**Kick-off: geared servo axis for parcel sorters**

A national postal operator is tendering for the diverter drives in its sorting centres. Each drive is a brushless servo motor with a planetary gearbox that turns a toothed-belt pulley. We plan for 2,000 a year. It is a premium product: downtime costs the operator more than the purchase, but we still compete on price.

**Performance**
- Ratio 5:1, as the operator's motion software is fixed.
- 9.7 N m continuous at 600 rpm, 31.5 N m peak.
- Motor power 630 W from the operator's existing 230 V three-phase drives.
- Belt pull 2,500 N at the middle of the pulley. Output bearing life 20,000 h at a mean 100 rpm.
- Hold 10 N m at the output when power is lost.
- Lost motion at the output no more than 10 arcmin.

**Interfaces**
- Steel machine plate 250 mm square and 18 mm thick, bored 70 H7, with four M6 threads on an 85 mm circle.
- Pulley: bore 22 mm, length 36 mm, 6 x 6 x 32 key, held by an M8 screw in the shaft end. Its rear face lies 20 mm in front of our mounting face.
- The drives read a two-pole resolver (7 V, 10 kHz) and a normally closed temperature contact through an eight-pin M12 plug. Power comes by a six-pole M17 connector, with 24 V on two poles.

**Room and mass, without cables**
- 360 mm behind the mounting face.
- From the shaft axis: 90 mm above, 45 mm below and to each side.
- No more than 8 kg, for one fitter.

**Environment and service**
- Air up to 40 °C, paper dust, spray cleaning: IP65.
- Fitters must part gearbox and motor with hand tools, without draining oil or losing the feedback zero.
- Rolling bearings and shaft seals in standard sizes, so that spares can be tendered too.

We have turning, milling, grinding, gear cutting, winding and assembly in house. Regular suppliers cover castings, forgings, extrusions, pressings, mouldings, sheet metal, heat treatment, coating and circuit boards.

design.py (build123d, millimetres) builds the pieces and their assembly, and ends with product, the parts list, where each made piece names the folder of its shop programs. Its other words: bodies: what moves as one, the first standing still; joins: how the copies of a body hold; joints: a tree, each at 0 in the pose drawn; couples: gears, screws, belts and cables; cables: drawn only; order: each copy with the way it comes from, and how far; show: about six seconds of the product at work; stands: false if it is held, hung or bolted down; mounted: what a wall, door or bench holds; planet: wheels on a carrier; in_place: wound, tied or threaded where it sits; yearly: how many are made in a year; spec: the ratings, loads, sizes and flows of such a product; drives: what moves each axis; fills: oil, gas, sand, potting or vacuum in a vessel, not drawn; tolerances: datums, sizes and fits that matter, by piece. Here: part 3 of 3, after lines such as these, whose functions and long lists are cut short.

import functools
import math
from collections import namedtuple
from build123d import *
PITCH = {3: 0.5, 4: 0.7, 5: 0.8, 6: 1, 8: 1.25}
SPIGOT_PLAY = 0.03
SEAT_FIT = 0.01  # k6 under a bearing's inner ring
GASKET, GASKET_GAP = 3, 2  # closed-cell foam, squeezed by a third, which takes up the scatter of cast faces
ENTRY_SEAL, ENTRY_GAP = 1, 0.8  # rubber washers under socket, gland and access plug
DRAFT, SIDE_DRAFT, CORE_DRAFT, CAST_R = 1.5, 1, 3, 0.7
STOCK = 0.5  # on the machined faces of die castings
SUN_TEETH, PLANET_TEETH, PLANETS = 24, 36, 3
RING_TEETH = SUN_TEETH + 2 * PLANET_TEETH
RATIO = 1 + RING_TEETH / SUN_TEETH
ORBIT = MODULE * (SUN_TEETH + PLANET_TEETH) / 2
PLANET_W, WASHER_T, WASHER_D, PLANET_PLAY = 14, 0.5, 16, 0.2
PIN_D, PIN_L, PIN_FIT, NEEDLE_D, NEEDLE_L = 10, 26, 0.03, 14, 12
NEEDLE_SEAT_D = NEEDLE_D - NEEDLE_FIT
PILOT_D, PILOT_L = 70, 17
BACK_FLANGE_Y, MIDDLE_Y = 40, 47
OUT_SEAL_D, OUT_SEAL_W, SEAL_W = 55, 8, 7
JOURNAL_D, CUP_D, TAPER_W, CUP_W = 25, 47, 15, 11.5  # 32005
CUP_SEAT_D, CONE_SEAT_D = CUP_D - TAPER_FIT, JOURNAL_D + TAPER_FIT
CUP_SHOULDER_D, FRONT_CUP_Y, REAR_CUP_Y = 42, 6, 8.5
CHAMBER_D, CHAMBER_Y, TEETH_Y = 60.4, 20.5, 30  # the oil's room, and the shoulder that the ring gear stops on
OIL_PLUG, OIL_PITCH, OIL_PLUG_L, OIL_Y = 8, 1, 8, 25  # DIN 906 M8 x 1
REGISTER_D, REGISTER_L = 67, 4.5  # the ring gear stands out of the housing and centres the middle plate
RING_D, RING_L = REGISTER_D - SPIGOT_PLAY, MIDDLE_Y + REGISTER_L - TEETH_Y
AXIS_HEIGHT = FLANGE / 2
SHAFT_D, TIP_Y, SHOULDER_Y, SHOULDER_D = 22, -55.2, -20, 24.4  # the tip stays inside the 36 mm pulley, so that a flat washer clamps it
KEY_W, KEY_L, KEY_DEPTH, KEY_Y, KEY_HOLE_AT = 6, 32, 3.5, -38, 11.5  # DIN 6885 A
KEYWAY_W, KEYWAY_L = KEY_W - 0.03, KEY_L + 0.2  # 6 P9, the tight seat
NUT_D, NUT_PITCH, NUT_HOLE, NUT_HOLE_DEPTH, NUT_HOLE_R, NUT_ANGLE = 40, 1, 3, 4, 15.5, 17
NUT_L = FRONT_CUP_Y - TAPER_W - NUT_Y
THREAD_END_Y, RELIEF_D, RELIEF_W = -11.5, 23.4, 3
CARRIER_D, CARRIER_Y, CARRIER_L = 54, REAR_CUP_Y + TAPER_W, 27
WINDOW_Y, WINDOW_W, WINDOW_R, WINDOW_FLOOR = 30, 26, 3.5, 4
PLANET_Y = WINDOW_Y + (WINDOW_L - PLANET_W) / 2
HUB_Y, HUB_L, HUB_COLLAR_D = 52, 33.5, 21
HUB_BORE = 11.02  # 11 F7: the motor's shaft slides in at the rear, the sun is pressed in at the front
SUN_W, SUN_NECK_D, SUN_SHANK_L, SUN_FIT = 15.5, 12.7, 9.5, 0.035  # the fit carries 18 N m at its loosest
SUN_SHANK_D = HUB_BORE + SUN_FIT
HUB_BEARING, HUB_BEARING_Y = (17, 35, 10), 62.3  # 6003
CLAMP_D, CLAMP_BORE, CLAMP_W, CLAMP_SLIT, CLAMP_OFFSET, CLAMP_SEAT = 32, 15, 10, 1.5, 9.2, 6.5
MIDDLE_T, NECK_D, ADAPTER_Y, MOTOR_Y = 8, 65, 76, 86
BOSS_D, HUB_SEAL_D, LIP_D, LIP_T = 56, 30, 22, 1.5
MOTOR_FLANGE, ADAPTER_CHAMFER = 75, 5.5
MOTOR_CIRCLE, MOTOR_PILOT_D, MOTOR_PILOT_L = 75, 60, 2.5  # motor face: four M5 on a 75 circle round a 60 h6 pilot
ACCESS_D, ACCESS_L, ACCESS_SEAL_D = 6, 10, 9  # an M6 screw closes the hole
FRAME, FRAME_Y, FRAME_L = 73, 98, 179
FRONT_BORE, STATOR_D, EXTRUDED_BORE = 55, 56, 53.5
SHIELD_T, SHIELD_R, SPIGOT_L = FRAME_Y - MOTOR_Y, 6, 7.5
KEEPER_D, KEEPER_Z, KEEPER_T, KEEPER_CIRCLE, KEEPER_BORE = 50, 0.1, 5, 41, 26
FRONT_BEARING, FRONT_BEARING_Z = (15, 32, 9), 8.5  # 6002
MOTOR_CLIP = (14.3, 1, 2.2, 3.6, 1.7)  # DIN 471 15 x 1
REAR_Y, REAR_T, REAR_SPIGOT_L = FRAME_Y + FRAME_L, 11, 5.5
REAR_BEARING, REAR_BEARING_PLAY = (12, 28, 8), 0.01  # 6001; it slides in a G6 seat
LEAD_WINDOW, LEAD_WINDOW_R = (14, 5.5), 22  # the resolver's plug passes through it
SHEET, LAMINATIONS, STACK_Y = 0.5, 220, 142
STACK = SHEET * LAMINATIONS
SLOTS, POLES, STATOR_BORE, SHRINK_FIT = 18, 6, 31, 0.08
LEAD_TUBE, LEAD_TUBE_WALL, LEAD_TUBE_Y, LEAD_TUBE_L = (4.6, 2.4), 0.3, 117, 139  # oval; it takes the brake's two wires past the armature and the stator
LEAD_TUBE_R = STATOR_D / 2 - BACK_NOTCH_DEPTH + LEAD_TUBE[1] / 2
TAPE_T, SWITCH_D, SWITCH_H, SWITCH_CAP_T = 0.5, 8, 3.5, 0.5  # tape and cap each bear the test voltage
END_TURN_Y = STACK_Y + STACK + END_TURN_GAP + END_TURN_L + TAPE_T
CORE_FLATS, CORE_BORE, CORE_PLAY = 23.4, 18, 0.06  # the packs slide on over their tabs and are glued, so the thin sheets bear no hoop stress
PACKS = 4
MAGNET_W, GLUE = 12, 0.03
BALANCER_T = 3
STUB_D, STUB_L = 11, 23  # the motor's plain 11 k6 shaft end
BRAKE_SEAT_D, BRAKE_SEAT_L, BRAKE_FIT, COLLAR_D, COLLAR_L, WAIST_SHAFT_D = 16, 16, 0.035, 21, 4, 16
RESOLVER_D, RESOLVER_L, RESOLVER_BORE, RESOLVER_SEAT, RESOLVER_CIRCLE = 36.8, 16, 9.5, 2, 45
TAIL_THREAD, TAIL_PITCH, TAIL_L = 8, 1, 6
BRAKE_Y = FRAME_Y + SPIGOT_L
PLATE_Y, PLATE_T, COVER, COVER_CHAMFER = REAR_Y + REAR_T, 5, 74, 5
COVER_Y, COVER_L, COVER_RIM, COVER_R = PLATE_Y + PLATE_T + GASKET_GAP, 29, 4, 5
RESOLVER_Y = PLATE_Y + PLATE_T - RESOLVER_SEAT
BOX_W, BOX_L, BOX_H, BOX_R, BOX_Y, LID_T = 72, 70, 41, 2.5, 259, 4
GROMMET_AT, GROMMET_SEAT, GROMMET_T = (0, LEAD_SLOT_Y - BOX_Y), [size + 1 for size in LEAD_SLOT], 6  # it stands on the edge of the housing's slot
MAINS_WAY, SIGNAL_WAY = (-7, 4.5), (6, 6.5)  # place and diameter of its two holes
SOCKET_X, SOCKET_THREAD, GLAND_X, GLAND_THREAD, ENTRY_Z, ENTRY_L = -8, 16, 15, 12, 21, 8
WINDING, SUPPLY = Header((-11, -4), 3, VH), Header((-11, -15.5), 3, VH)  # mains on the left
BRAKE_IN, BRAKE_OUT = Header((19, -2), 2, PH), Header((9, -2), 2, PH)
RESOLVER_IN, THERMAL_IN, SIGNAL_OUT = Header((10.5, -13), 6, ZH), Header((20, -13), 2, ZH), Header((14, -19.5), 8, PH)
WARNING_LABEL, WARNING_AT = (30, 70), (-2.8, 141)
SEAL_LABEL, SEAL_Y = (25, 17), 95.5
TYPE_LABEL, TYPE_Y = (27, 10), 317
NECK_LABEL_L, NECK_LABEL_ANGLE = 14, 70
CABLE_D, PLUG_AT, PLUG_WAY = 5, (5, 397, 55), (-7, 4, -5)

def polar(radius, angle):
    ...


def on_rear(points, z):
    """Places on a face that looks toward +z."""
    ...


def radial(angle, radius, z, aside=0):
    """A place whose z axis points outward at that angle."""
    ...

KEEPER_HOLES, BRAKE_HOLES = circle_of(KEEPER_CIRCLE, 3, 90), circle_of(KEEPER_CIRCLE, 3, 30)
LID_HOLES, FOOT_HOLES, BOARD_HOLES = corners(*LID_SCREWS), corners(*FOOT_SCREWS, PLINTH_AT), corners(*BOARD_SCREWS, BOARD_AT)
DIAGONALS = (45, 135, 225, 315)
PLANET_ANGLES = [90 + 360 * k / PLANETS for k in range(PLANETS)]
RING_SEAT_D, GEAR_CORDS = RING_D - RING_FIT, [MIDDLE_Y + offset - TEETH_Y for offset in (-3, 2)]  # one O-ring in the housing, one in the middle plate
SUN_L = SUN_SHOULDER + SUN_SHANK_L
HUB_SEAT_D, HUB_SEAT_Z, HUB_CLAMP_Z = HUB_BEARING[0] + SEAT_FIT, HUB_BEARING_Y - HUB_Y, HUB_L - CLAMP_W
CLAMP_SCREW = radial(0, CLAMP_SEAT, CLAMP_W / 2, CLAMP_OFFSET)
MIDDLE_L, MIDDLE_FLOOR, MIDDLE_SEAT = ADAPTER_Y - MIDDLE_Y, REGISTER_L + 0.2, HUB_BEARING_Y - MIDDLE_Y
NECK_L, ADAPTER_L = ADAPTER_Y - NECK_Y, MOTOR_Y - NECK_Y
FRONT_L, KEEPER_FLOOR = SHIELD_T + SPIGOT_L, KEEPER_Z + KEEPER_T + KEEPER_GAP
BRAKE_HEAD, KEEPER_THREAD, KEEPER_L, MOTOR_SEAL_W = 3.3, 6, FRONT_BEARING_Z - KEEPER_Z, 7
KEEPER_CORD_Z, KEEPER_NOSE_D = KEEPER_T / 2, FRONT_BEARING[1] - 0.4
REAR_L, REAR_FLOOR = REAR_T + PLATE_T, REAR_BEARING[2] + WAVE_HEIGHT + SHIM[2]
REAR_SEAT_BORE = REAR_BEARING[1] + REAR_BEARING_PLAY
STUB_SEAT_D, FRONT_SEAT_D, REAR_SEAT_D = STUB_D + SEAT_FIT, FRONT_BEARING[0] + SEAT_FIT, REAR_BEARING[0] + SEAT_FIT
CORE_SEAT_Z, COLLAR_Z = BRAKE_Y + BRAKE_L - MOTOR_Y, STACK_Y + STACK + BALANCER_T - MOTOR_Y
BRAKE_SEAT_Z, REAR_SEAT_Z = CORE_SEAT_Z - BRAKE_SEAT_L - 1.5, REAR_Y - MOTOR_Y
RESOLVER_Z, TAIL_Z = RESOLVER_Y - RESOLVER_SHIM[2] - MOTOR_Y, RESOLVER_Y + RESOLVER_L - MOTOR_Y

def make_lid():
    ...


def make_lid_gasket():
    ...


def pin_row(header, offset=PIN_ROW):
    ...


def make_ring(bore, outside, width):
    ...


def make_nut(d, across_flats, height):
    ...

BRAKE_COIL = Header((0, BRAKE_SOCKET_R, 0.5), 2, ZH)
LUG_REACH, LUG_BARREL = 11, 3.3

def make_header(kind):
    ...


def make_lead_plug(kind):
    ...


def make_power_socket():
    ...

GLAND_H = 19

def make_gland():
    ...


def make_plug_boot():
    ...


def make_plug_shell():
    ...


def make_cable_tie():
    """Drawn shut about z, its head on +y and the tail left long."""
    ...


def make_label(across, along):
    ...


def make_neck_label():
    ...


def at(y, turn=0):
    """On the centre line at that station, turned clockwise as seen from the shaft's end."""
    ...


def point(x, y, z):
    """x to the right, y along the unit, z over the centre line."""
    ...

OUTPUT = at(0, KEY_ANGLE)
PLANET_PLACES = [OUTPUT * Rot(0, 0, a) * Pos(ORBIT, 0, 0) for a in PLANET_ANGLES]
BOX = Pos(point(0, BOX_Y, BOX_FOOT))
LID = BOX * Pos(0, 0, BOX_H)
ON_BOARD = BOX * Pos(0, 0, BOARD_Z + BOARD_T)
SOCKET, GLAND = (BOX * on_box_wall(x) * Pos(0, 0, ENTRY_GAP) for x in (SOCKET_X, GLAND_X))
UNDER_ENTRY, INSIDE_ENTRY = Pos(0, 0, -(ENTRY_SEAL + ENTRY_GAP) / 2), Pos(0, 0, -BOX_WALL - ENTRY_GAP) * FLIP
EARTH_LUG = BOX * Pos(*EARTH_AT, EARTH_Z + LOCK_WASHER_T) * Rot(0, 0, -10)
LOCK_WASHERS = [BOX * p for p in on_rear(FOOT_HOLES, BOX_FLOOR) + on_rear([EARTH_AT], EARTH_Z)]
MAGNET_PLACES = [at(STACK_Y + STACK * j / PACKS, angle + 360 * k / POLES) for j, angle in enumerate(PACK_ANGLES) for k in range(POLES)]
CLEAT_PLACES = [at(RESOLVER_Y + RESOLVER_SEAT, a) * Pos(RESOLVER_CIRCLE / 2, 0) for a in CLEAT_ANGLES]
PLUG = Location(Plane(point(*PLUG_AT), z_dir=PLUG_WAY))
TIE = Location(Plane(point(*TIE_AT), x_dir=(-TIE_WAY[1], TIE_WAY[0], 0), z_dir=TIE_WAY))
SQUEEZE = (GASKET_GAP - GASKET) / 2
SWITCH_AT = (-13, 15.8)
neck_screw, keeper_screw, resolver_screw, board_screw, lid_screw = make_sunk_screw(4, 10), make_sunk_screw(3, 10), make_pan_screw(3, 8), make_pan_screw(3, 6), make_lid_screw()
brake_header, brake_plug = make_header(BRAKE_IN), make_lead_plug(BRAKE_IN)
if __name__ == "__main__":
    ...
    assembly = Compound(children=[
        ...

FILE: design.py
        ON_BOARD * Pos(SUPPLY.at) * make_header(SUPPLY),  # Supply header-1
        ON_BOARD * Pos(SUPPLY.at) * make_lead_plug(SUPPLY),  # Supply plug-1
        ON_BOARD * Pos(RESOLVER_IN.at) * make_header(RESOLVER_IN),  # Resolver header-1
        ON_BOARD * Pos(RESOLVER_IN.at) * make_lead_plug(RESOLVER_IN),  # Resolver plug-1
        ON_BOARD * Pos(THERMAL_IN.at) * make_header(THERMAL_IN),  # Thermal header-1
        ON_BOARD * Pos(THERMAL_IN.at) * make_lead_plug(THERMAL_IN),  # Thermal plug-1
        ON_BOARD * Pos(SIGNAL_OUT.at) * make_header(SIGNAL_OUT),  # Signal header-1
        ON_BOARD * Pos(SIGNAL_OUT.at) * make_lead_plug(SIGNAL_OUT),  # Signal plug-1
        *[ON_BOARD * Pos(header.at) * brake_header for header in (BRAKE_IN, BRAKE_OUT)],  # Brake header
        *[ON_BOARD * Pos(header.at) * brake_plug for header in (BRAKE_IN, BRAKE_OUT)],  # Brake plug
        SOCKET * make_power_socket(),  # Power socket-1
        SOCKET * UNDER_ENTRY * make_ring(SOCKET_THREAD, 20, ENTRY_SEAL),  # Socket seal-1
        SOCKET * INSIDE_ENTRY * make_nut(SOCKET_THREAD, 19, 3),  # Socket locknut-1
        GLAND * Rot(0, 0, 30) * make_gland(),  # Cable gland-1
        GLAND * UNDER_ENTRY * make_ring(GLAND_THREAD, 16, ENTRY_SEAL),  # Gland seal-1
        GLAND * INSIDE_ENTRY * Rot(0, 0, 30) * make_nut(GLAND_THREAD, 15, 2.8),  # Gland locknut-1
        LID * Pos(0, 0, SQUEEZE) * make_lid_gasket(),  # Lid gasket-1
        LID * make_lid(),  # Box lid-1
        *[LID * p * lid_screw for p in on_rear(LID_HOLES, LID_T)],  # Lid screw
        PLUG * make_plug_boot(),  # Feedback plug boot-1
        PLUG * make_plug_shell(),  # Feedback plug-1
        TIE * make_cable_tie(),  # Cable tie-1
        Pos(point(*WARNING_AT, FRAME / 2)) * make_label(*WARNING_LABEL),  # Warning label-1
        Pos(point(0, MOTOR_Y - STOCK, MOTOR_FLANGE / 2)) * Rot(-SIDE_DRAFT, 0, 0) * Pos(0, SEAL_Y - MOTOR_Y + STOCK, 0) * make_label(*SEAL_LABEL),  # Flange label-1
        at(ADAPTER_Y - NECK_LABEL_L - 0.5, 90 - NECK_LABEL_ANGLE / 2) * make_neck_label(),  # Gearhead label-1
        Pos(point(COVER / 2, COVER_Y, 0)) * Rot(0, 0, -SIDE_DRAFT) * Pos(0, TYPE_Y - COVER_Y, 0) * Rot(0, 90, 0) * make_label(*TYPE_LABEL),  # Cover label-1
    ])

# ================================================================ product
FRONT, REAR, TOP, BOTTOM, RIGHT, LEFT = [0, -1, 0], [0, 1, 0], [0, 0, 1], [0, 0, -1], [1, 0, 0], [-1, 0, 0]
GREY, BLACK, GENERAL = "#5a646c paint", "#141416 paint", "ISO 2768-mK"
MOTOR_RATED, MOTOR_PEAK, MOTOR_RPM, EFFICIENCY = 2, 6.5, 3000, 0.97


def copies(name, count):
    return [f"{name}-{k + 1}" for k in range(count)]


def made(folder, material, finish, **more):
    return {"folder": folder, "material": material, "finish": finish, **more}


def unit(name, material, finish, grams, **more):
    return {"bought": name, "material": material, "finish": finish, "grams": grams, **more}


def ball_bearing(code, bore, outside, width):
    """C3 keeps a running clearance on a k6 seat and a warm shaft."""
    return {"bought": f"deep groove ball bearing {code}-2Z C3, {bore} x {outside} x {width}, polyurea grease for 160 C", "material": "bearing steel 100Cr6", "finish": "steel"}


def thread(male, d, pitch, start, end, at=(0, 0)):
    return {"male": male, "d": d, "pitch": pitch, "from": [*at, start], "to": [*at, end]}


def band(d, z, size, at=(0, 0), **more):
    """The tolerance of a round seat, about its size as drawn."""
    return {"at": [*at, z], "d": d, "size": size, **more}


def seat(d, z, nominal, lower, upper, at=(0, 0), **more):
    """A seat that is drawn at d, with the ISO 286 deviations of its nominal size, in microns."""
    return band(d, z, [round(nominal + limit / 1000 - d, 3) for limit in (lower, upper)], at, **more)


def level(d, z, place=0.05):
    """The tolerance of a shoulder along the axis; d is a diameter on it."""
    return {"at": [0, -d / 2, z], "place": place}


def held(*features, datums=()):
    """Each datum is (diameter, z) on a face or seat that locates the piece."""
    return {"general": GENERAL, "features": list(features)} | ({"datums": [[0, -d / 2, z] for d, z in datums]} if datums else {})


def put(names, way=None, travel=40):
    step = {"put": [names] if isinstance(names, str) else names}
    return step | {"from": way, "travel": travel} if way else step


def stacked(sheets):
    return [put(sheets[0]), *[put(sheet, REAR, 2) for sheet in sheets[1:]]]


def outward(place):
    return list(place.z_axis.direction)


def hinge(name, on, place):
    return {"name": name, "type": "hinge", "on": on, "moves": name, "at": list(place.position), "axis": REAR}


def cable(d, finish, *stations):
    """A station is a point with its direction, or a bare point that the cable passes smoothly."""
    points = [station[0] if len(station) == 2 else station for station in stations]
    ways = [station[1] if len(station) == 2 else Vector(points[k + 1]) - Vector(points[k - 1]) for k, station in enumerate(stations)]
    return {"d": d, "finish": finish, "through": [["frame", point(*p), list(way)] for p, way in zip(points, ways)]}


def on_place(place, x=0, y=0, z=0):
    p = (place * Pos(x, y, z)).position
    return p.X, p.Y, p.Z - AXIS_HEIGHT


def at_plug(header, pin=None, way=BOTTOM):
    return on_place(ON_BOARD, *(header.at if pin is None else pin_row(header, 0)[pin]), header.series.top), way


def in_grommet(hole, x, y):
    """Straight up through one of its holes."""
    return [(on_place(BOX, hole[0] + x, GROMMET_AT[1] + y, z - GASKET_GAP), TOP) for z in (0, GROMMET_T)]

def in_tube(side):
    """From the brake's own plug through the lead tube."""
    x = side * BRAKE_COIL.series.pitch / 2
    return (on_place(at(BRAKE_Y) * Pos(BRAKE_COIL.at), -x, z=BRAKE_COIL.series.top), REAR), *(((x, y, LEAD_TUBE_R), REAR) for y in (LEAD_TUBE_Y, LEAD_TUBE_Y + LEAD_TUBE_L))


def at_socket(x, y, way=REAR):
    return on_place(SOCKET, x, y, -ENTRY_L), way


def at_lug(lug):
    return on_place(lug, LUG_REACH, 0, LUG_BARREL / 2), lug.x_axis.direction


STATOR_SHEETS, ROTOR_SHEETS = copies("Stator lamination", LAMINATIONS), copies("Rotor lamination", LAMINATIONS)
ROTOR_PACKS = [ROTOR_SHEETS[k * LAMINATIONS // PACKS:(k + 1) * LAMINATIONS // PACKS] for k in range(PACKS)]
MAGNETS, LINERS, WEDGES = copies("Rotor magnet", POLES * PACKS), copies("Slot liner", SLOTS), copies("Slot wedge", SLOTS)
PAPERS, TAPES = copies("Inner phase paper", 2) + copies("Outer phase paper", 2), copies("End turn tape", 2)
PLANET_NUMBERS, TOOTHED = range(1, PLANETS + 1), copies("Lock washer", len(LOCK_WASHERS))
LOCKED = [(copies("Neck screw", 4), "Middle plate-1"), (copies("Keeper screw", 3), "Front shield-1"), (copies("Brake screw", 3), "Brake magnet-1"),
          (copies("Resolver screw", 3), "Rear shield-1"), (["Resolver nut-1"], "Motor shaft-1"), (["Preload nut-1"], "Output shaft-1")]
HEADERS, LEAD_PLUGS = ([f"{lead} {half}-1" for lead in ("Winding", "Supply", "Resolver", "Thermal", "Signal")] + copies(f"Brake {half}", 2) for half in ("header", "plug"))
TAPER_BEARING, NEEDLE_BEARING = "taper roller bearing 32005, 25 x 47 x 15", "drawn cup needle bearing HK1012, 10 x 14 x 12"
BRAKE = "permanent-magnet holding brake 24 V 13.3 W, 2.5 N m, 48 x 22, with pilot, matched hub and keyed socket"
RESOLVER = "frameless resolver size 15 with servo groove, two poles, 7 V 10 kHz"
SPRING_PIN = "slotted spring pin ISO 8752 3 x 8, heavy duty, 6.32 kN"
FEEDBACK_PLUG = "M12 plug, A-coded, 8 pins, with strain relief boot"

STATOR_STEPS = [
    *stacked(STATOR_SHEETS), put(LINERS, REAR, 120), {"put": ["Stator winding-1"], "in_place": "wound"},
    *[put(name, outward(at(0) * radial(180 + 360 * k / SLOTS, 0, 0)), 8) for k, name in enumerate(WEDGES)],  # each is pinched and slipped in through its slot's mouth
    put(PAPERS[::2], FRONT), put(PAPERS[1::2], REAR), {"put": TAPES, "in_place": "wound"}, put("Switch cap-1", REAR), put("Thermal switch-1", REAR),
    put("Lead tube-1", TOP)]  # it comes with the brake's two wires in it and a plug at each end; they slide in it
ROTOR_STEPS = [
    put("Motor shaft-1"), put("Balancing plate-2", FRONT, 200),
    *[step for k in reversed(range(PACKS)) for step in ({"group": f"pack {k + 1}", "steps": stacked(ROTOR_PACKS[k])}, put(f"@pack {k + 1}", FRONT, 200))],
    put("Balancing plate-1", FRONT, 90), *[put(name, list(place.x_axis.direction), 20) for name, place in zip(MAGNETS, MAGNET_PLACES)],
    {"put": ["Rotor bandage-1"], "in_place": "wound"}, put("Brake armature-1", FRONT, 80), put(["Rear bearing inner ring-1", "Rear bearing outer ring-1"], REAR, 50),
    {"group": "front shield", "steps": [put("Front shield-1"), put("Shield pin-1", REAR), put("Front O-ring-1", REAR), put("Brake magnet-1", REAR), put(copies("Brake screw", 3), FRONT)]},
    put("@front shield", FRONT, 70), put(["Front bearing inner ring-1", "Front bearing outer ring-1"], FRONT, 50), put("Motor circlip-1", FRONT),
    {"group": "keeper", "steps": [put("Bearing keeper-1"), put("Motor seal-1", FRONT), put("Keeper O-ring-1", REAR)]}, put("@keeper", FRONT),
    put(copies("Keeper screw", 3), FRONT),  # the brake's gap now lies open all round, and is checked with a feeler gauge
    {"put": ["Brake coil plug-1"], "path": [[0, 4, 0], [0, 0, 20]]}]  # it goes in at the housing's mouth, 25 mm before the shield is home; the slack is drawn back from the rear
MOTOR_STEPS = [
    put("Finned housing-1"), put("Stator pin-1", TOP), {"group": "stator", "steps": STATOR_STEPS}, put("@stator", REAR, 180),
    {"group": "rotor", "steps": ROTOR_STEPS}, put("@rotor", FRONT, 230), put(copies("Front shield screw", 8), FRONT),
    {"group": "rear shield", "steps": [put("Rear shield-1"), put("Shield pin-2", FRONT), put("Bearing shim-1", FRONT), put("Wave washer-1", FRONT), put("Rear O-ring-1", FRONT), put("Rear O-ring-2", REAR),
                                       put("Resolver stator-1", REAR), *[put(f"Resolver clamp-{k + 1}", list(place.x_axis.direction), 20) for k, place in enumerate(CLEAT_PLACES)],
                                       put(copies("Resolver screw", 3), REAR)]},  # they are tightened last, once the resolver is turned to zero
    put("@rear shield", REAR, 60),  # the leads are passed up through the housing's slot while its end is still open, the phases without their plug's shell
    put("Cover plate-1", REAR), put(copies("Sealing ring", 4), REAR), put(copies("Rear shield screw", 4), REAR),
    put("Resolver shim-1", REAR), put("Resolver rotor-1", REAR), put("Resolver nut-1", REAR),
    put("Cover gasket-1", REAR), put("Rear cover-1", REAR), put(copies("Cover screw", 4), REAR, 50)]
BOX_STEPS = [
    {"group": "box", "steps": [put("Terminal box-1"), put(["Socket seal-1", "Gland seal-1"], outward(SOCKET)), put(["Power socket-1", "Cable gland-1"], outward(SOCKET)),
                               {"put": ["Socket locknut-1", "Gland locknut-1"], "path": [list(-10 * SOCKET.z_axis.direction), [0, 0, 50]]}]},
    put("Box gasket-1", TOP), put("@box", TOP), put(["Lead grommet-1", *TOOTHED[:4]], TOP, 60), put(copies("Box screw", 4), TOP, 60),
    {"group": "board", "steps": [put("Terminal board-1"), put(HEADERS, TOP)]}, put("@board", TOP), put(copies("Board screw", 4), TOP),
    put(TOOTHED[4:], TOP), put("Earth lug-1", TOP), put("Earth screw-1", TOP),
    put(LEAD_PLUGS, TOP),  # the phases' contacts are latched into the winding plug's shell here, above the grommet
    {"group": "lid", "steps": [put("Box lid-1"), put("Lid gasket-1", BOTTOM)]}, put("@lid", TOP), put(copies("Lid screw", 4), TOP)]
CARRIER_STEPS = [
    put("Output shaft-1"), put("Output bearing cone-2", FRONT, 90),
    *[step for k, place in zip(PLANET_NUMBERS, PLANET_PLACES) for step in (
        {"group": f"planet {k}", "steps": [put(f"Planet-{k}"), put([f"Needle cup-{k}", f"Needles-{k}"], REAR)]},
        put([f"Thrust washer-{2 * k - 1}", f"Thrust washer-{2 * k}"], list(place.x_axis.direction), 30),
        put(f"@planet {k}", list(place.x_axis.direction), 30), put(f"Planet pin-{k}", REAR))]]  # pin and planet are gauged and paired for 0.004 to 0.013 of play in the needles
INPUT_STEPS = [
    put("Middle plate-1"), put("Hub seal-1", REAR),
    {"group": "hub", "steps": [put("Input hub-1"), put("Sun gear-1", FRONT), put(["Hub bearing inner ring-1", "Hub bearing outer ring-1"], FRONT, 50), put("Hub circlip-1", FRONT)]},
    put("@hub", REAR, 60), put("Bore circlip-1", REAR), put("Clamp ring-1", REAR),  # a film sleeve takes the sun's teeth through the seal
    put("Clamp screw-1", outward(at(0) * CLAMP_SCREW))]  # it stays loose until the gearhead is on the motor, and gets its 4.5 N m through the access hole
GEARHEAD_STEPS = [
    put("Gear housing-1"), put("Output bearing cup-1", FRONT), put("Output bearing cup-2", REAR, 60),
    {"group": "ring", "steps": [put("Ring gear-1"), put("Gear case O-ring-1", FRONT), put("Gear case O-ring-2", REAR)]}, put("@ring", REAR),
    {"group": "carrier", "steps": CARRIER_STEPS}, put("@carrier", REAR, 120), put("Output bearing cone-1", FRONT, 70), put("Preload nut-1", FRONT, 60),
    put("Output seal-1", FRONT, 60), put("Key-1", outward(OUTPUT * radial(90, 0, 0))),
    {"group": "input", "steps": INPUT_STEPS}, put("@input", REAR), put(copies("Gear case screw", 4), REAR),
    put("Oil plug-1", LEFT)]  # it goes in with sealant, after the oil is metered in with the port upward

# Rails, all from the drive in its cabinet, which is left out:
#   230 V, three phases, 3 A rated and 10 A peak: power socket, supply plug, board, winding plug, stator winding. All contacts are shrouded.
#   Earth goes to its own screw in the box, on to the housing by the four collars that the box screws clamp to its bare pad, and to the lid by its screws' bare countersinks.
#   24 V, 0.55 A from the drive's brake output: power socket, brake plugs, two PTFE wires, coil plug, brake; the board has its two-way suppressor.
#   7 V 10 kHz, 60 mA, with sine and cosine back: yellow cable, signal plug, board, resolver plug, resolver. Its fourth pair is the thermal switch's; its screen ends in the gland.
#   The resolver's and the switch's wires run in 4 kV silicone-glass sleeves, each drawn as one lead, and keep to their own side of grommet and board.
#   The leads in the motor are of class F; those in the box and the yellow cable have cross-linked insulation and sheath for 125 C.
#   The cabinet's stop button disables the drive and cuts the 24 V, so that the brake holds.
COIL = [(16, 325, 55), (12, 340, 57), (14, 351, 56), (24, 366, 51), (27, 378, 40), (20, 389, 26), (4, 404, 9), (-10, 419, 9), (-23, 424, 20), (-32, 415, 33),
        (-36, 392, 39), (-34, 369, 42), (-25, 352, 47), (-12, 345, 53), (1, 347, 57), (11, 356, 57), (19, 375, 53), (23, 402, 48), (7, 422, 38), (-10, 429, 37),
        (-25, 426, 38), (-36, 415, 39), (-43, 394, 41), (-39, 365, 44), (-29, 345, 50), (-13, 337, 59), (1, 340, 63), (14, 353, 61), (18, 365, 61), (16, 383, 61)]
PHASE_LEADS = [[((-9, 262.5, 23.3), (0, 0.3, 1)), *in_grommet(MAINS_WAY, -1.1, -0.6), (-10.5, 266.5, 60.5), (-15, 261.5, 69)],  # they rise behind the board
               [((-7, 264, 23.7), (0, 0.3, 1)), *in_grommet(MAINS_WAY, 0, 1.2), (-7.5, 269, 58.5), (-9, 263.5, 69)],
               [((-5, 262.5, 24.5), (0, 0.3, 1)), *in_grommet(MAINS_WAY, 1.1, -0.6), (-3.5, 268.5, 61.5), (-3.5, 262, 69)]]
SUPPLY_LEADS = [[at_socket(-3.5, -2, FRONT), (-13, 279.5, 59.5), (-19.5, 258.5, 67), (-19, 248.5, 69)],
                [at_socket(0, -2, FRONT), (-9, 279, 60.5), (-11.5, 261.5, 69), (-11, 248.5, 69)],
                [at_socket(3.5, -2, FRONT), (-5, 280.5, 59), (-5.5, 258.5, 66.5), (-4, 248, 68.5)]]
CABLES = [
    cable(CABLE_D, "#e3b90f plastic", (on_place(GLAND, z=-ENTRY_L), REAR), (on_place(GLAND, z=GLAND_H + 1), REAR), *COIL, (PLUG_AT, PLUG_WAY)),
    cable(3.5, "grey plastic", (on_place(GLAND, z=-ENTRY_L), FRONT), (15, 274.5, 59.5), (14.5, 251, 69), at_plug(SIGNAL_OUT)),
    *[cable(1.8, "black plastic", *lead, at_plug(header, k)) for header, leads in ((WINDING, PHASE_LEADS), (SUPPLY, SUPPLY_LEADS)) for k, lead in enumerate(leads)],
    cable(1.8, "#8fb51f plastic", at_lug(EARTH_LUG), at_socket(-2, 2)),
    cable(1.3, "red plastic", at_plug(BRAKE_IN, 0, TOP), (14.5, 260.5, 61.5), (6.5, 270, 57.5), (-2, 279, 53), at_socket(1, 4.5)),
    cable(1.3, "black plastic", at_plug(BRAKE_IN, 1, TOP), (17, 261, 61.5), (8.5, 270.5, 57.5), (-3, 282, 53), at_socket(3, 3)),
    cable(1.3, "red plastic", *in_tube(-1), (2, 261.5, 27), *in_grommet(SIGNAL_WAY, -1.3, -1.9), (6, 266, 56.5), (7, 261.5, 61), at_plug(BRAKE_OUT, 0)),
    cable(1.3, "black plastic", *in_tube(1), (3.5, 261, 27), *in_grommet(SIGNAL_WAY, 0.3, -2.3), (7.5, 266.5, 56), (9, 262, 61.5), at_plug(BRAKE_OUT, 1)),
    cable(2.2, "white plastic", ((-SWITCH_AT[0] - 1, END_TURN_Y + SWITCH_H / 2, SWITCH_AT[1] + SWITCH_D / 2 + SWITCH_CAP_T), (-0.4, -0.1, 1)), *in_grommet(SIGNAL_WAY, 1.9, 0.2),
          (12, 265, 47), (18, 264, 59.5), (19.5, 254.5, 64), at_plug(THERMAL_IN)),
    cable(2.8, "blue plastic", ((0, RESOLVER_Y + 12, RESOLVER_D / 2), (0, -1, 0.6)), ((-1, PLATE_Y + PLATE_T, LEAD_WINDOW_R), FRONT), ((-3, REAR_Y + 2, LEAD_WINDOW_R), FRONT),
          (-0.5, 271.5, 23), (3.5, 267.5, 26.5), *in_grommet(SIGNAL_WAY, -0.8, 1.3), (3.5, 265.5, 56.5), (7, 254.5, 65), at_plug(RESOLVER_IN))]

KEYWAY_END = KEY_Y + (KEYWAY_L - KEYWAY_W) / 2
TOLERANCES = {
    "Gear housing": held(seat(PILOT_D - 0.02, -PILOT_L / 2, PILOT_D, -29, -10),  # g6
                         *[seat(CUP_SEAT_D, z, CUP_D, -33, -8, ra=0.8) for z in (FRONT_CUP_Y - CUP_W / 2, REAR_CUP_Y + CUP_W / 2)],  # N7
                         band(OUT_SEAL_D, OUT_SEAL_W / 2 - PILOT_L, "H8"), band(RING_SEAT_D, (TEETH_Y + MIDDLE_Y) / 2, "JS5", position=0.02),
                         datums=[(PILOT_D + 3, 0), (PILOT_D - 0.02, -PILOT_L / 2)]),
    "Ring gear": held(band(RING_D, GEAR_CORDS[0] / 2, "js5")),
    "Output shaft": held(seat(SHAFT_D + SEAT_FIT, KEY_Y, SHAFT_D, 2, 15, ra=0.8),  # k6
                         seat(CONE_SEAT_D, REAR_CUP_Y, JOURNAL_D, 15, 28, ra=0.8),  # n6
                         seat(KEYWAY_W, KEYWAY_END, KEY_W, -42, -12, (0, (SHAFT_D - KEY_DEPTH) / 2)),  # P9, across the keyway
                         *[band(PIN_D - PIN_FIT, (CARRIER_Y + WINDOW_Y) / 2, "JS6", polar(ORBIT, a), position=0.02) for a in PLANET_ANGLES],
                         datums=[(CONE_SEAT_D + 2, CARRIER_Y), (CONE_SEAT_D, REAR_CUP_Y)]),
    "Planet": held(seat(NEEDLE_SEAT_D, PLANET_W / 2, NEEDLE_D, -31, -20)),  # R6
    "Sun gear": held(band(SUN_SHANK_D, SUN_L - SUN_SHANK_L / 2, "js5", ra=0.4)),
    "Input hub": held(band(HUB_BORE, SUN_SHANK_L / 2, "JS5", ra=0.4), seat(HUB_SEAT_D, HUB_SEAT_Z + HUB_BEARING[2] / 2, HUB_BEARING[0], 1, 12, ra=0.8),  # k6
                      band(CLAMP_BORE - SPIGOT_PLAY, HUB_L - 1, "js7")),
    "Clamp ring": held(band(CLAMP_BORE, CLAMP_W - 1, "H7")),
    "Middle plate": held(band(HUB_BEARING[1], MIDDLE_SEAT + HUB_BEARING[2] / 2, "H7"), band(HUB_SEAL_D, MIDDLE_SEAT - SEAL_W / 2, "H8"),
                         band(REGISTER_D, REGISTER_L / 2, "H7"), band(BOSS_D - SPIGOT_PLAY, MIDDLE_L - 3, "js7")),
    "Motor adapter": held(band(BOSS_D, NECK_L - 3, "H7"), band(MOTOR_PILOT_D, ADAPTER_L - MOTOR_PILOT_L / 2, "H7")),
    "Front shield": held(band(FRONT_BEARING[1], FRONT_BEARING_Z + FRONT_BEARING[2] / 2, "H7"), seat(MOTOR_PILOT_D - 0.01, -1, MOTOR_PILOT_D, -19, 0),  # h6
                         band(FRONT_BORE - SPIGOT_PLAY, SHIELD_T + 1, "js7"), band(KEEPER_D, KEEPER_CORD_Z, "H8"),
                         level(FRONT_BORE + 2, SHIELD_T), level(FRONT_BORE - 3, FRONT_L), level(FRONT_BEARING[1] + 2, KEEPER_FLOOR)),
    "Bearing keeper": held(band(KEEPER_BORE, MOTOR_SEAL_W / 2, "H8"), band(KEEPER_D - SPIGOT_PLAY, KEEPER_T - 1, "js7"), level(KEEPER_NOSE_D - 2, KEEPER_L), level(KEEPER_NOSE_D + 2, KEEPER_T)),
    "Finned housing": held(band(STATOR_D, STACK_Y + STACK / 2 - FRAME_Y, "JS7"), band(FRONT_BORE, SPIGOT_L / 2, "H7"), level(STATOR_D + 4, 0), level(STATOR_D + 4, FRAME_L)),
    "Motor shaft": held(seat(STUB_SEAT_D, -STUB_L / 2, STUB_D, 1, 12, ra=0.8),  # k6, as are both bearings' seats
                        seat(FRONT_SEAT_D, FRONT_BEARING_Z + FRONT_BEARING[2] / 2, FRONT_BEARING[0], 1, 12, ra=0.4), seat(REAR_SEAT_D, REAR_SEAT_Z + REAR_BEARING[2] / 2, REAR_BEARING[0], 1, 12, ra=0.8),
                        band(BRAKE_SEAT_D + BRAKE_FIT, CORE_SEAT_Z - BRAKE_SEAT_L / 2, "js5", ra=0.4), band(CORE_BORE, COLLAR_Z - STACK / 2, "h6"), band(RESOLVER_BORE - 0.02, RESOLVER_Z + RESOLVER_L / 2, "js6"),
                        level(FRONT_BEARING[0] - 0.3, FRONT_BEARING_Z - MOTOR_CLIP[1] - 0.1), level(BRAKE_SEAT_D + 1, CORE_SEAT_Z), level(REAR_BEARING[0] + 2, REAR_SEAT_Z), level(RESOLVER_BORE + 1, RESOLVER_Z),
                        datums=[(FRONT_SEAT_D, FRONT_BEARING_Z + FRONT_BEARING[2] / 2), (REAR_SEAT_D, REAR_SEAT_Z + REAR_BEARING[2] / 2)]),
    "Balancing plate": held(band(CORE_BORE + GLUE, BALANCER_T / 2, "JS7")),
    "Rear shield": held(seat(REAR_SEAT_BORE, REAR_BEARING[2] / 2, REAR_BEARING[1], 7, 20, ra=0.8),  # G6
                        band(STATOR_D - SPIGOT_PLAY, -1, "js7"), band(RESOLVER_D + SPIGOT_PLAY, REAR_L - 1, "JS7"),
                        level(STATOR_D + 2, 0), level(REAR_BEARING[1] - 3, REAR_FLOOR), level(RESOLVER_D - 3, REAR_L - RESOLVER_SEAT))}

product = {
    "name": "Servo motor with planetary gearhead",
    "yearly": 2000,
    "pieces": {
        "Gear housing": made("gear_housing", "steel C45", GREY),  # its mounting face and pilot are masked and stay bare steel
        "Ring gear": made("ring_gear", "alloy steel 42CrMo4", "steel"),
        "Output shaft": made("output_shaft", "alloy steel 42CrMo4", "steel", threads=[thread(True, JOURNAL_D, NUT_PITCH, SHOULDER_Y, THREAD_END_Y)]),
        "Preload nut": made("preload_nut", "steel C45", "steel", threads=[thread(False, JOURNAL_D, NUT_PITCH, 0, NUT_L)]),
        "Planet": made("planet", "case-hardening steel 16MnCr5", "steel"),
        "Sun gear": made("sun_gear", "case-hardening steel 16MnCr5", "steel"),
        "Input hub": made("input_hub", "alloy steel 42CrMo4", "steel"),
        "Clamp ring": made("clamp_ring", "alloy steel 42CrMo4", "blackened steel"),
        "Middle plate": made("middle_plate", "aluminium 6061-T6", GREY),
        "Motor adapter": made("motor_adapter", "aluminium 6061-T6", GREY),
        "Finned housing": made("finned_housing", "aluminium 6063-T6", BLACK),
        "Front shield": made("front_shield", "aluminium A380", BLACK),
        "Bearing keeper": made("bearing_keeper", "aluminium 6061-T6", "aluminium"),
        "Rear shield": made("rear_shield", "aluminium A380", BLACK),
        "Stator lamination": made("stator_lamination", "electrical steel M400-50A", "steel"),
        "Rotor lamination": made("rotor_lamination", "electrical steel M400-50A", "steel"),
        "Motor shaft": made("motor_shaft", "alloy steel 42CrMo4", "steel"),
        "Balancing plate": made("balancing_plate", "stainless steel 303", "stainless steel"),
        "Cover plate": made("cover_plate", "aluminium 6061-T6", "aluminium"),
        "Rear cover": made("rear_cover", "aluminium A380", "aluminium"),
        "Terminal box": made("terminal_box", "aluminium A380", BLACK),
        "Box lid": made("box_lid", "aluminium A380", BLACK),
        "Cover gasket": made("cover_gasket", "foam", "black rubber"),  # the three gaskets are of closed-cell silicone sponge, for 200 C
        "Box gasket": made("box_gasket", "foam", "black rubber"),
        "Lid gasket": made("lid_gasket", "foam", "black rubber"),
        "Lead grommet": made("lead_grommet", "silicone", "black rubber"),
        "Terminal board": made("terminal_board", "FR4", "green plastic"),
        "Output bearing cup": unit(TAPER_BEARING, "bearing steel 100Cr6", "steel", 36),
        "Output bearing cone": unit(TAPER_BEARING, "bearing steel 100Cr6", "steel", 74),
        "Needle cup": unit(NEEDLE_BEARING, "bearing steel 100Cr6", "steel", 2.6),
        "Needles": unit(NEEDLE_BEARING, "bearing steel 100Cr6", "steel", 2.2),
        "Planet pin": unit("hardened dowel pin ISO 8734, 10 m6 x 26", "bearing steel 100Cr6", "steel", 16),
        "Thrust washer": unit("shim ring 10 x 16 x 0.5, steel, DIN 988", "spring steel", "steel", 0.5),
        "Key": unit("parallel key DIN6885 A 6 x 6 x 32, steel C45", "steel C45", "steel", 8),
        "Output seal": unit("rotary shaft seal 40 x 55 x 8, FKM", "rubber FKM", "black rubber", 15.5),
        "Hub seal": unit("rotary shaft seal 16 x 30 x 7, FKM", "rubber FKM", "black rubber", 7.8),
        "Motor seal": unit("rotary shaft seal 15 x 26 x 7, FKM", "rubber FKM", "black rubber", 5.4),
        "Hub bearing inner ring": ball_bearing(6003, *HUB_BEARING),
        "Hub bearing outer ring": ball_bearing(6003, *HUB_BEARING),
        "Front bearing inner ring": ball_bearing(6002, *FRONT_BEARING),
        "Front bearing outer ring": ball_bearing(6002, *FRONT_BEARING),
        "Rear bearing inner ring": ball_bearing(6001, *REAR_BEARING),
        "Rear bearing outer ring": ball_bearing(6001, *REAR_BEARING),
        "Hub circlip": unit("circlip DIN 471 17 x 1", "spring steel", "blackened steel", 0.8, flexible=True),
        "Motor circlip": unit("circlip DIN 471 15 x 1", "spring steel", "blackened steel", 0.7, flexible=True),
        "Bore circlip": unit("circlip DIN 472 35 x 1.5", "spring steel", "blackened steel", 3.5, flexible=True),
        "Wave washer": unit("wave spring washer for bearing 6001, 27.6 x 23 x 0.3, 40 N", "spring steel", "blackened steel", 0.4, flexible=True),
        "Bearing shim": unit("shim ring for bearing 6001, 22 x 27.9 x 0.5", "spring steel", "steel", 0.9),
        "Resolver shim": unit("shim ring 9.5 x 14 x 0.5, from a set in steps of 0.1", "spring steel", "steel", 0.3),
        "Stator pin": unit(SPRING_PIN, "spring steel", "blackened steel", 0.3, flexible=True),
        "Shield pin": unit(SPRING_PIN, "spring steel", "blackened steel", 0.3, flexible=True),
        "Gear case O-ring": {"bought": "ORING 64x1.5", "material": "rubber FKM"},
        "Neck O-ring": {"bought": "ORING 56x1.5", "material": "rubber FKM"},
        "Keeper O-ring": {"bought": "ORING 47x1.5", "material": "rubber FKM"},
        "Front O-ring": {"bought": "ORING 52x1.5", "material": "rubber FKM"},
        "Rear O-ring": {"bought": "ORING 53x1.5", "material": "rubber FKM"},
        "Sealing ring": unit("flat sealing ring DIN 7603 4 x 8 x 1, copper, for M4", "copper", "copper", 0.3),
        "Oil plug": unit("taper screw plug DIN906 M8x1, steel, hexagon socket 4", "mild steel S235", "blackened steel", 2.5,
                         threads=[thread(True, OIL_PLUG, OIL_PITCH, 0, -OIL_PLUG_L) | {"taper": "1:16"}]),
        "Access plug": unit("button head screw ISO 7380-1 M6x10, stainless", "stainless steel 304", "stainless steel", 3, threads=[thread(True, ACCESS_D, PITCH[6], 0, -ACCESS_L)]),
        "Access seal": unit("flat sealing washer for M6, 6 x 9 x 1, FKM", "rubber FKM", "black rubber", 0.1),
        "Clamp screw": {"bought": "ISO4762 M4x16 12.9"},
        "Gear case screw": {"bought": "ISO4762 M5x12", "finish": "blackened steel"},
        "Motor screw": {"bought": "ISO4762 M5x16", "finish": "blackened steel"},
        "Neck screw": {"bought": "ISO10642 M4x10", "finish": "blackened steel"},
        "Front shield screw": {"bought": "ISO4762 M4x16"},
        "Rear shield screw": {"bought": "ISO4762 M4x25"},
        "Keeper screw": {"bought": "ISO10642 M3x10"},
        "Brake screw": {"bought": "ISO4762 M3x16"},
        "Resolver screw": {"bought": "ISO7045 M3x8"},
        "Resolver nut": unit("thin nut ISO 8675 M8x1", "steel C45", "zinc steel", 3, threads=[thread(False, TAIL_THREAD, TAIL_PITCH, 0, 4)]),
        "Cover screw": {"bought": "ISO4762 M3x12"},
        "Box screw": {"bought": "ISO4762 M4x12"},
        "Board screw": {"bought": "ISO7045 M3x6"},
        "Earth screw": {"bought": "ISO7045 M4x8"},
        "Lid screw": unit("raised countersunk screw ISO 7047 M4x12, stainless", "stainless steel 304", "stainless steel", 1.4, threads=[thread(True, 4, PITCH[4], -2, -12)]),
        "Stator winding": unit("enamelled copper wire 0.6, class F, wound as a three-phase motor winding, 37 wires a slot, 230 V 630 W", "copper", "copper", 280),
        "Slot liner": unit("aramid paper slot liner 0.2", "aramid paper", "#e8dfc0 plastic", 0.4, flexible=True),
        "Slot wedge": unit("aramid paper slot wedge 0.25, U-shaped", "aramid paper", "#e8dfc0 plastic", 0.2, flexible=True),
        "Inner phase paper": unit("aramid phase paper 0.25, strip 7 x 120", "aramid paper", "#e8dfc0 plastic", 0.2, flexible=True),
        "Outer phase paper": unit("aramid phase paper 0.25, strip 7 x 140", "aramid paper", "#e8dfc0 plastic", 0.2, flexible=True),
        "End turn tape": unit("glass and polyester insulating tape, class F, 4 kV, two laps", "glass fibre", "#ece8dc plastic", 2, flexible=True),
        "Switch cap": unit("aramid and polyester insulating cap for an 8 mm thermal switch, 4 kV", "aramid paper", "#e8dfc0 plastic", 0.1),
        "Thermal switch": unit("thermal cut-out switch, normally closed, 140 C, 250 V 2.5 A", "brass", "brass", 1),
        "Lead tube": unit("glass fibre tube of 3 mm bore, pressed oval, class F", "glass fibre", "#c9b77a plastic", 0.8),
        "Rotor magnet": unit("NdFeB loaf magnet N38SH, 12 x 3 x 27.5", "NdFeB", "nickel", 6.3),
        "Rotor bandage": unit("glass fibre banding tape in epoxy, 0.3", "glass fibre", "#c9b77a plastic", 6, flexible=True),  # it bends only while it is wound, and is then cured stiff
        "Brake magnet": unit(BRAKE, "steel", "zinc steel", 140, threads=[thread(False, 3, PITCH[3], 0, 8, p) for p in BRAKE_HOLES]),
        "Brake armature": unit(BRAKE, "steel", "blackened steel", 65),
        "Resolver stator": unit(RESOLVER, "steel", "steel", 70),
        "Resolver rotor": unit(RESOLVER, "steel", "steel", 25),
        "Resolver clamp": unit("servo mount clamp for M3, stainless", "stainless steel 304", "stainless steel", 1),
        "Earth lug": unit("ring cable lug DIN 46234 4-1, tinned copper", "copper", "tin", 0.6),
        "Lock washer": unit("toothed lock washer DIN 6797 A 4.3", "spring steel", "zinc steel", 0.1),
        "Winding header": unit("keyed header, VH pattern, 3 pins at 7.92, 250 V 10 A, 125 C", "PBT-GF30 V0", "white plastic", 1.2),
        "Winding plug": unit("keyed plug, VH pattern, 3 pins at 7.92, 250 V 10 A, 125 C", "PBT-GF30 V0", "white plastic", 1.2),
        "Supply header": unit("keyed header, VH pattern, 3 pins at 7.92, 250 V 10 A, 125 C", "PBT-GF30 V0", "white plastic", 1.2),
        "Supply plug": unit("keyed plug, VH pattern, 3 pins at 7.92, 250 V 10 A, 125 C", "PBT-GF30 V0", "white plastic", 1.2),
        "Resolver header": unit("keyed header, ZH pattern, 6 pins at 1.5, 1 A, 125 C", "PBT-GF30 V0", "white plastic", 0.2),
        "Resolver plug": unit("keyed plug, ZH pattern, 6 pins at 1.5, 1 A, 125 C", "PBT-GF30 V0", "white plastic", 0.2),
        "Thermal header": unit("keyed header, ZH pattern, 2 pins at 1.5, 1 A, 125 C", "PBT-GF30 V0", "white plastic", 0.1),
        "Thermal plug": unit("keyed plug, ZH pattern, 2 pins at 1.5, 1 A, 125 C", "PBT-GF30 V0", "white plastic", 0.1),
        "Brake coil plug": unit("keyed miniature plug, 2 pins at 1.5, 2 A, 150 C", "PPS-GF40", "black plastic", 0.1),
        "Signal header": unit("keyed header, PH pattern, 8 pins at 2, 2 A, 125 C", "PBT-GF30 V0", "white plastic", 0.5),
        "Signal plug": unit("keyed plug, PH pattern, 8 pins at 2, 2 A, 125 C", "PBT-GF30 V0", "white plastic", 0.5),
        "Brake header": unit("keyed header, PH pattern, 2 pins at 2, 2 A, 125 C", "PBT-GF30 V0", "white plastic", 0.2),
        "Brake plug": unit("keyed plug, PH pattern, 2 pins at 2, 2 A, 125 C", "PBT-GF30 V0", "white plastic", 0.2),
        "Power socket": unit("M17 power socket, 6 poles, 630 V 14 A, M16x1.5 thread, IP67, 125 C", "brass", "nickel", 22, threads=[thread(True, SOCKET_THREAD, 1.5, 0, -ENTRY_L)]),
        "Socket seal": unit("flat sealing washer for M16, 16 x 20 x 1, FKM", "rubber FKM", "black rubber", 0.1),
        "Socket locknut": unit("locknut M16x1.5, nickel-plated brass", "brass", "nickel", 3, threads=[thread(False, SOCKET_THREAD, 1.5, 0, 3)]),
        "Cable gland": unit("EMC cable gland M12x1.5 with long thread and screen contact spring, for 3 to 6.5 cable, FKM insert, IP68, 150 C", "brass", "nickel", 14, threads=[thread(True, GLAND_THREAD, 1.5, 0, -ENTRY_L)]),
        "Gland seal": unit("flat sealing washer for M12, 12 x 16 x 1, FKM", "rubber FKM", "black rubber", 0.1),
        "Gland locknut": unit("EMC locknut M12x1.5 with cutting teeth, nickel-plated brass", "brass", "nickel", 2, threads=[thread(False, GLAND_THREAD, 1.5, 0, 2.8)]),
        "Feedback plug": unit(FEEDBACK_PLUG, "zinc", "#6f6c58 paint", 20),
        "Feedback plug boot": unit(FEEDBACK_PLUG, "TPU", "black rubber", 2),
        "Cable tie": unit("cable tie 3.6 x 140, PA66", "PA6", "#ece8dc plastic", 0.7, flexible=True),
        "Warning label": unit("self-adhesive film label 30 x 70", "PET", "#e2c82a plastic", 0.3, flexible=True),
        "Flange label": unit("self-adhesive film label 25 x 17", "PET", "#ece4e4 plastic", 0.1, flexible=True),
        "Gearhead label": unit("self-adhesive foil label 40 x 14", "PET", "#c8c8c0 plastic", 0.1, flexible=True),
        "Cover label": unit("self-adhesive foil label 27 x 10", "PET", "#6a6e74 plastic", 0.1, flexible=True)},
    "tolerances": TOLERANCES,
    "bodies": {
        "frame": ["Gear housing-1"],
        "output": ["Output shaft-1", "Key-1", "Preload nut-1", *copies("Output bearing cone", 2), *copies("Planet pin", PLANETS), *copies("Needles", PLANETS), *copies("Thrust washer", 2 * PLANETS)],
        **{f"planet {k}": [f"Planet-{k}", f"Needle cup-{k}"] for k in PLANET_NUMBERS},
        "rotor": ["Motor shaft-1", "Sun gear-1", "Input hub-1", "Clamp ring-1", "Clamp screw-1", "Hub bearing inner ring-1", "Hub circlip-1", "Front bearing inner ring-1", "Motor circlip-1",
                  "Brake armature-1", *ROTOR_SHEETS, *copies("Balancing plate", 2), *MAGNETS, "Rotor bandage-1", "Rear bearing inner ring-1", "Resolver shim-1", "Resolver rotor-1", "Resolver nut-1"]},
    "joins": [
        *[[name, "Gear housing-1", "press"] for name in (*copies("Output bearing cup", 2), "Output seal-1", "Ring gear-1")],
        *[[name, "Output shaft-1", "press"] for name in (*copies("Output bearing cone", 2), *copies("Planet pin", PLANETS), "Key-1")],
        *[[f"Needle cup-{k}", f"Planet-{k}", "press"] for k in PLANET_NUMBERS],
        *[[name, holder, "glue"] for names, holder in LOCKED for name in names],  # thread lock, which also seals the threads
        ["Sun gear-1", "Input hub-1", "press"], ["Hub bearing inner ring-1", "Input hub-1", "press"], ["Hub seal-1", "Middle plate-1", "press"],
        ["Clamp ring-1", "Input hub-1", "clamp"], ["Input hub-1", "Motor shaft-1", "clamp"], ["Motor seal-1", "Bearing keeper-1", "press"],
        *[[name, "Motor shaft-1", "press"] for name in ("Front bearing inner ring-1", "Rear bearing inner ring-1", "Brake armature-1")],
        *[[name, "Motor shaft-1", "glue"] for name in ROTOR_SHEETS + copies("Balancing plate", 2)],  # retaining compound
        *[[name, "Finned housing-1", "press"] for name in STATOR_SHEETS],  # the bonded pack is shrunk in as one
        ["Stator pin-1", "Finned housing-1", "press"], ["Shield pin-1", "Front shield-1", "press"], ["Shield pin-2", "Rear shield-1", "press"], ["Lead grommet-1", "Terminal box-1", "press"],
        *[[a, b, "glue"] for pack in (STATOR_SHEETS, *ROTOR_PACKS) for a, b in zip(pack, pack[1:])],  # bonding varnish
        *[["Rotor bandage-1", name, "glue"] for name in MAGNETS + copies("Balancing plate", 2)],  # each magnet is also glued to the core, across the edges of 55 sheets
        *[[name, "Stator winding-1", "glue"] for name in (*LINERS, *WEDGES, *PAPERS, *TAPES)],  # impregnating varnish, as are the next three
        ["Switch cap-1", "End turn tape-2", "glue"], ["Thermal switch-1", "Switch cap-1", "glue"], ["Lead tube-1", "End turn tape-1", "glue"],
        *[[name, "Terminal board-1", "solder"] for name in HEADERS],
        *[[plug, header, "press"] for plug, header in zip([*LEAD_PLUGS, "Brake coil plug-1"], [*HEADERS, "Brake magnet-1"])],  # they are pushed in and held by their friction locks
        ["Warning label-1", "Finned housing-1", "glue"], ["Flange label-1", "Front shield-1", "glue"], ["Gearhead label-1", "Motor adapter-1", "glue"], ["Cover label-1", "Rear cover-1", "glue"]],
    "joints": [hinge("output", "frame", at(0)), hinge("rotor", "frame", at(MOTOR_Y)),
               *[hinge(f"planet {k}", "output", place * Pos(0, 0, PLANET_Y)) for k, place in zip(PLANET_NUMBERS, PLANET_PLACES)]],
    "couples": [{"follows": "rotor", "drive": "output", "ratio": RATIO, "between": ["Sun gear-1", "Planet-1"], "planet": True},
                *[{"follows": f"planet {k}", "drive": "output", "ratio": -RING_TEETH / PLANET_TEETH, "between": [f"Planet-{k}", "Ring gear-1"], "planet": True} for k in PLANET_NUMBERS]],

    "drives": [{"joint": "output", "by": ["Stator winding-1", "Rotor magnet-1"], "rated": round(MOTOR_RATED * RATIO * EFFICIENCY, 1), "peak": round(MOTOR_PEAK * RATIO * EFFICIENCY, 1),
                "speed": 6 * MOTOR_RPM / RATIO, "brake": True}],
    "cables": CABLES,
    "order": [*MOTOR_STEPS, *BOX_STEPS, put("Motor adapter-1", FRONT), put(copies("Motor screw", 4), FRONT),  # the adapter goes on with sealant round the motor's pilot
              put("Neck O-ring-1", FRONT),
              {"group": "gearhead", "steps": GEARHEAD_STEPS}, put("@gearhead", FRONT, 50),
              *[put(f"Neck screw-{k + 1}", outward(at(0) * radial(a, 0, 0))) for k, a in enumerate(DIAGONALS)], put("Access seal-1", LEFT), put("Access plug-1", LEFT),
              put(["Warning label-1", "Flange label-1", "Gearhead label-1"], TOP), put("Cover label-1", RIGHT),
              put(["Feedback plug-1", "Feedback plug boot-1"], TOP), {"put": ["Cable tie-1"], "in_place": "tied"}],
    "show": [{"move": {"output": 90}, "seconds": 1}, {"move": {"output": 180}, "seconds": 1}, {"move": {"output": -180}, "seconds": 1.5}, {"move": {"output": 720}, "seconds": 2.5, "steady": True}],
    "fills": [{"in": "Gear housing-1", "of": "synthetic gear oil ISO VG 220", "litres": 0.028}],
    "stands": False,
    "mounted": ["Gear housing-1"],
    "spec": {"grams": 6900,
             "ip": 65,  # motor, box, gear case and the coupling's room are each sealed
             "volts": 230, "watts": 630, "mates": [["Gear housing-1", "PCD 85"], ["Output shaft-1", "M8"]],
             "loads": [{"joint": "output", "newton_metres": 31.5}, {"on": "Output shaft-1", "newtons": 2500, "way": [0, 0, -1], "at": point(0, KEY_Y, 0)}]},
}
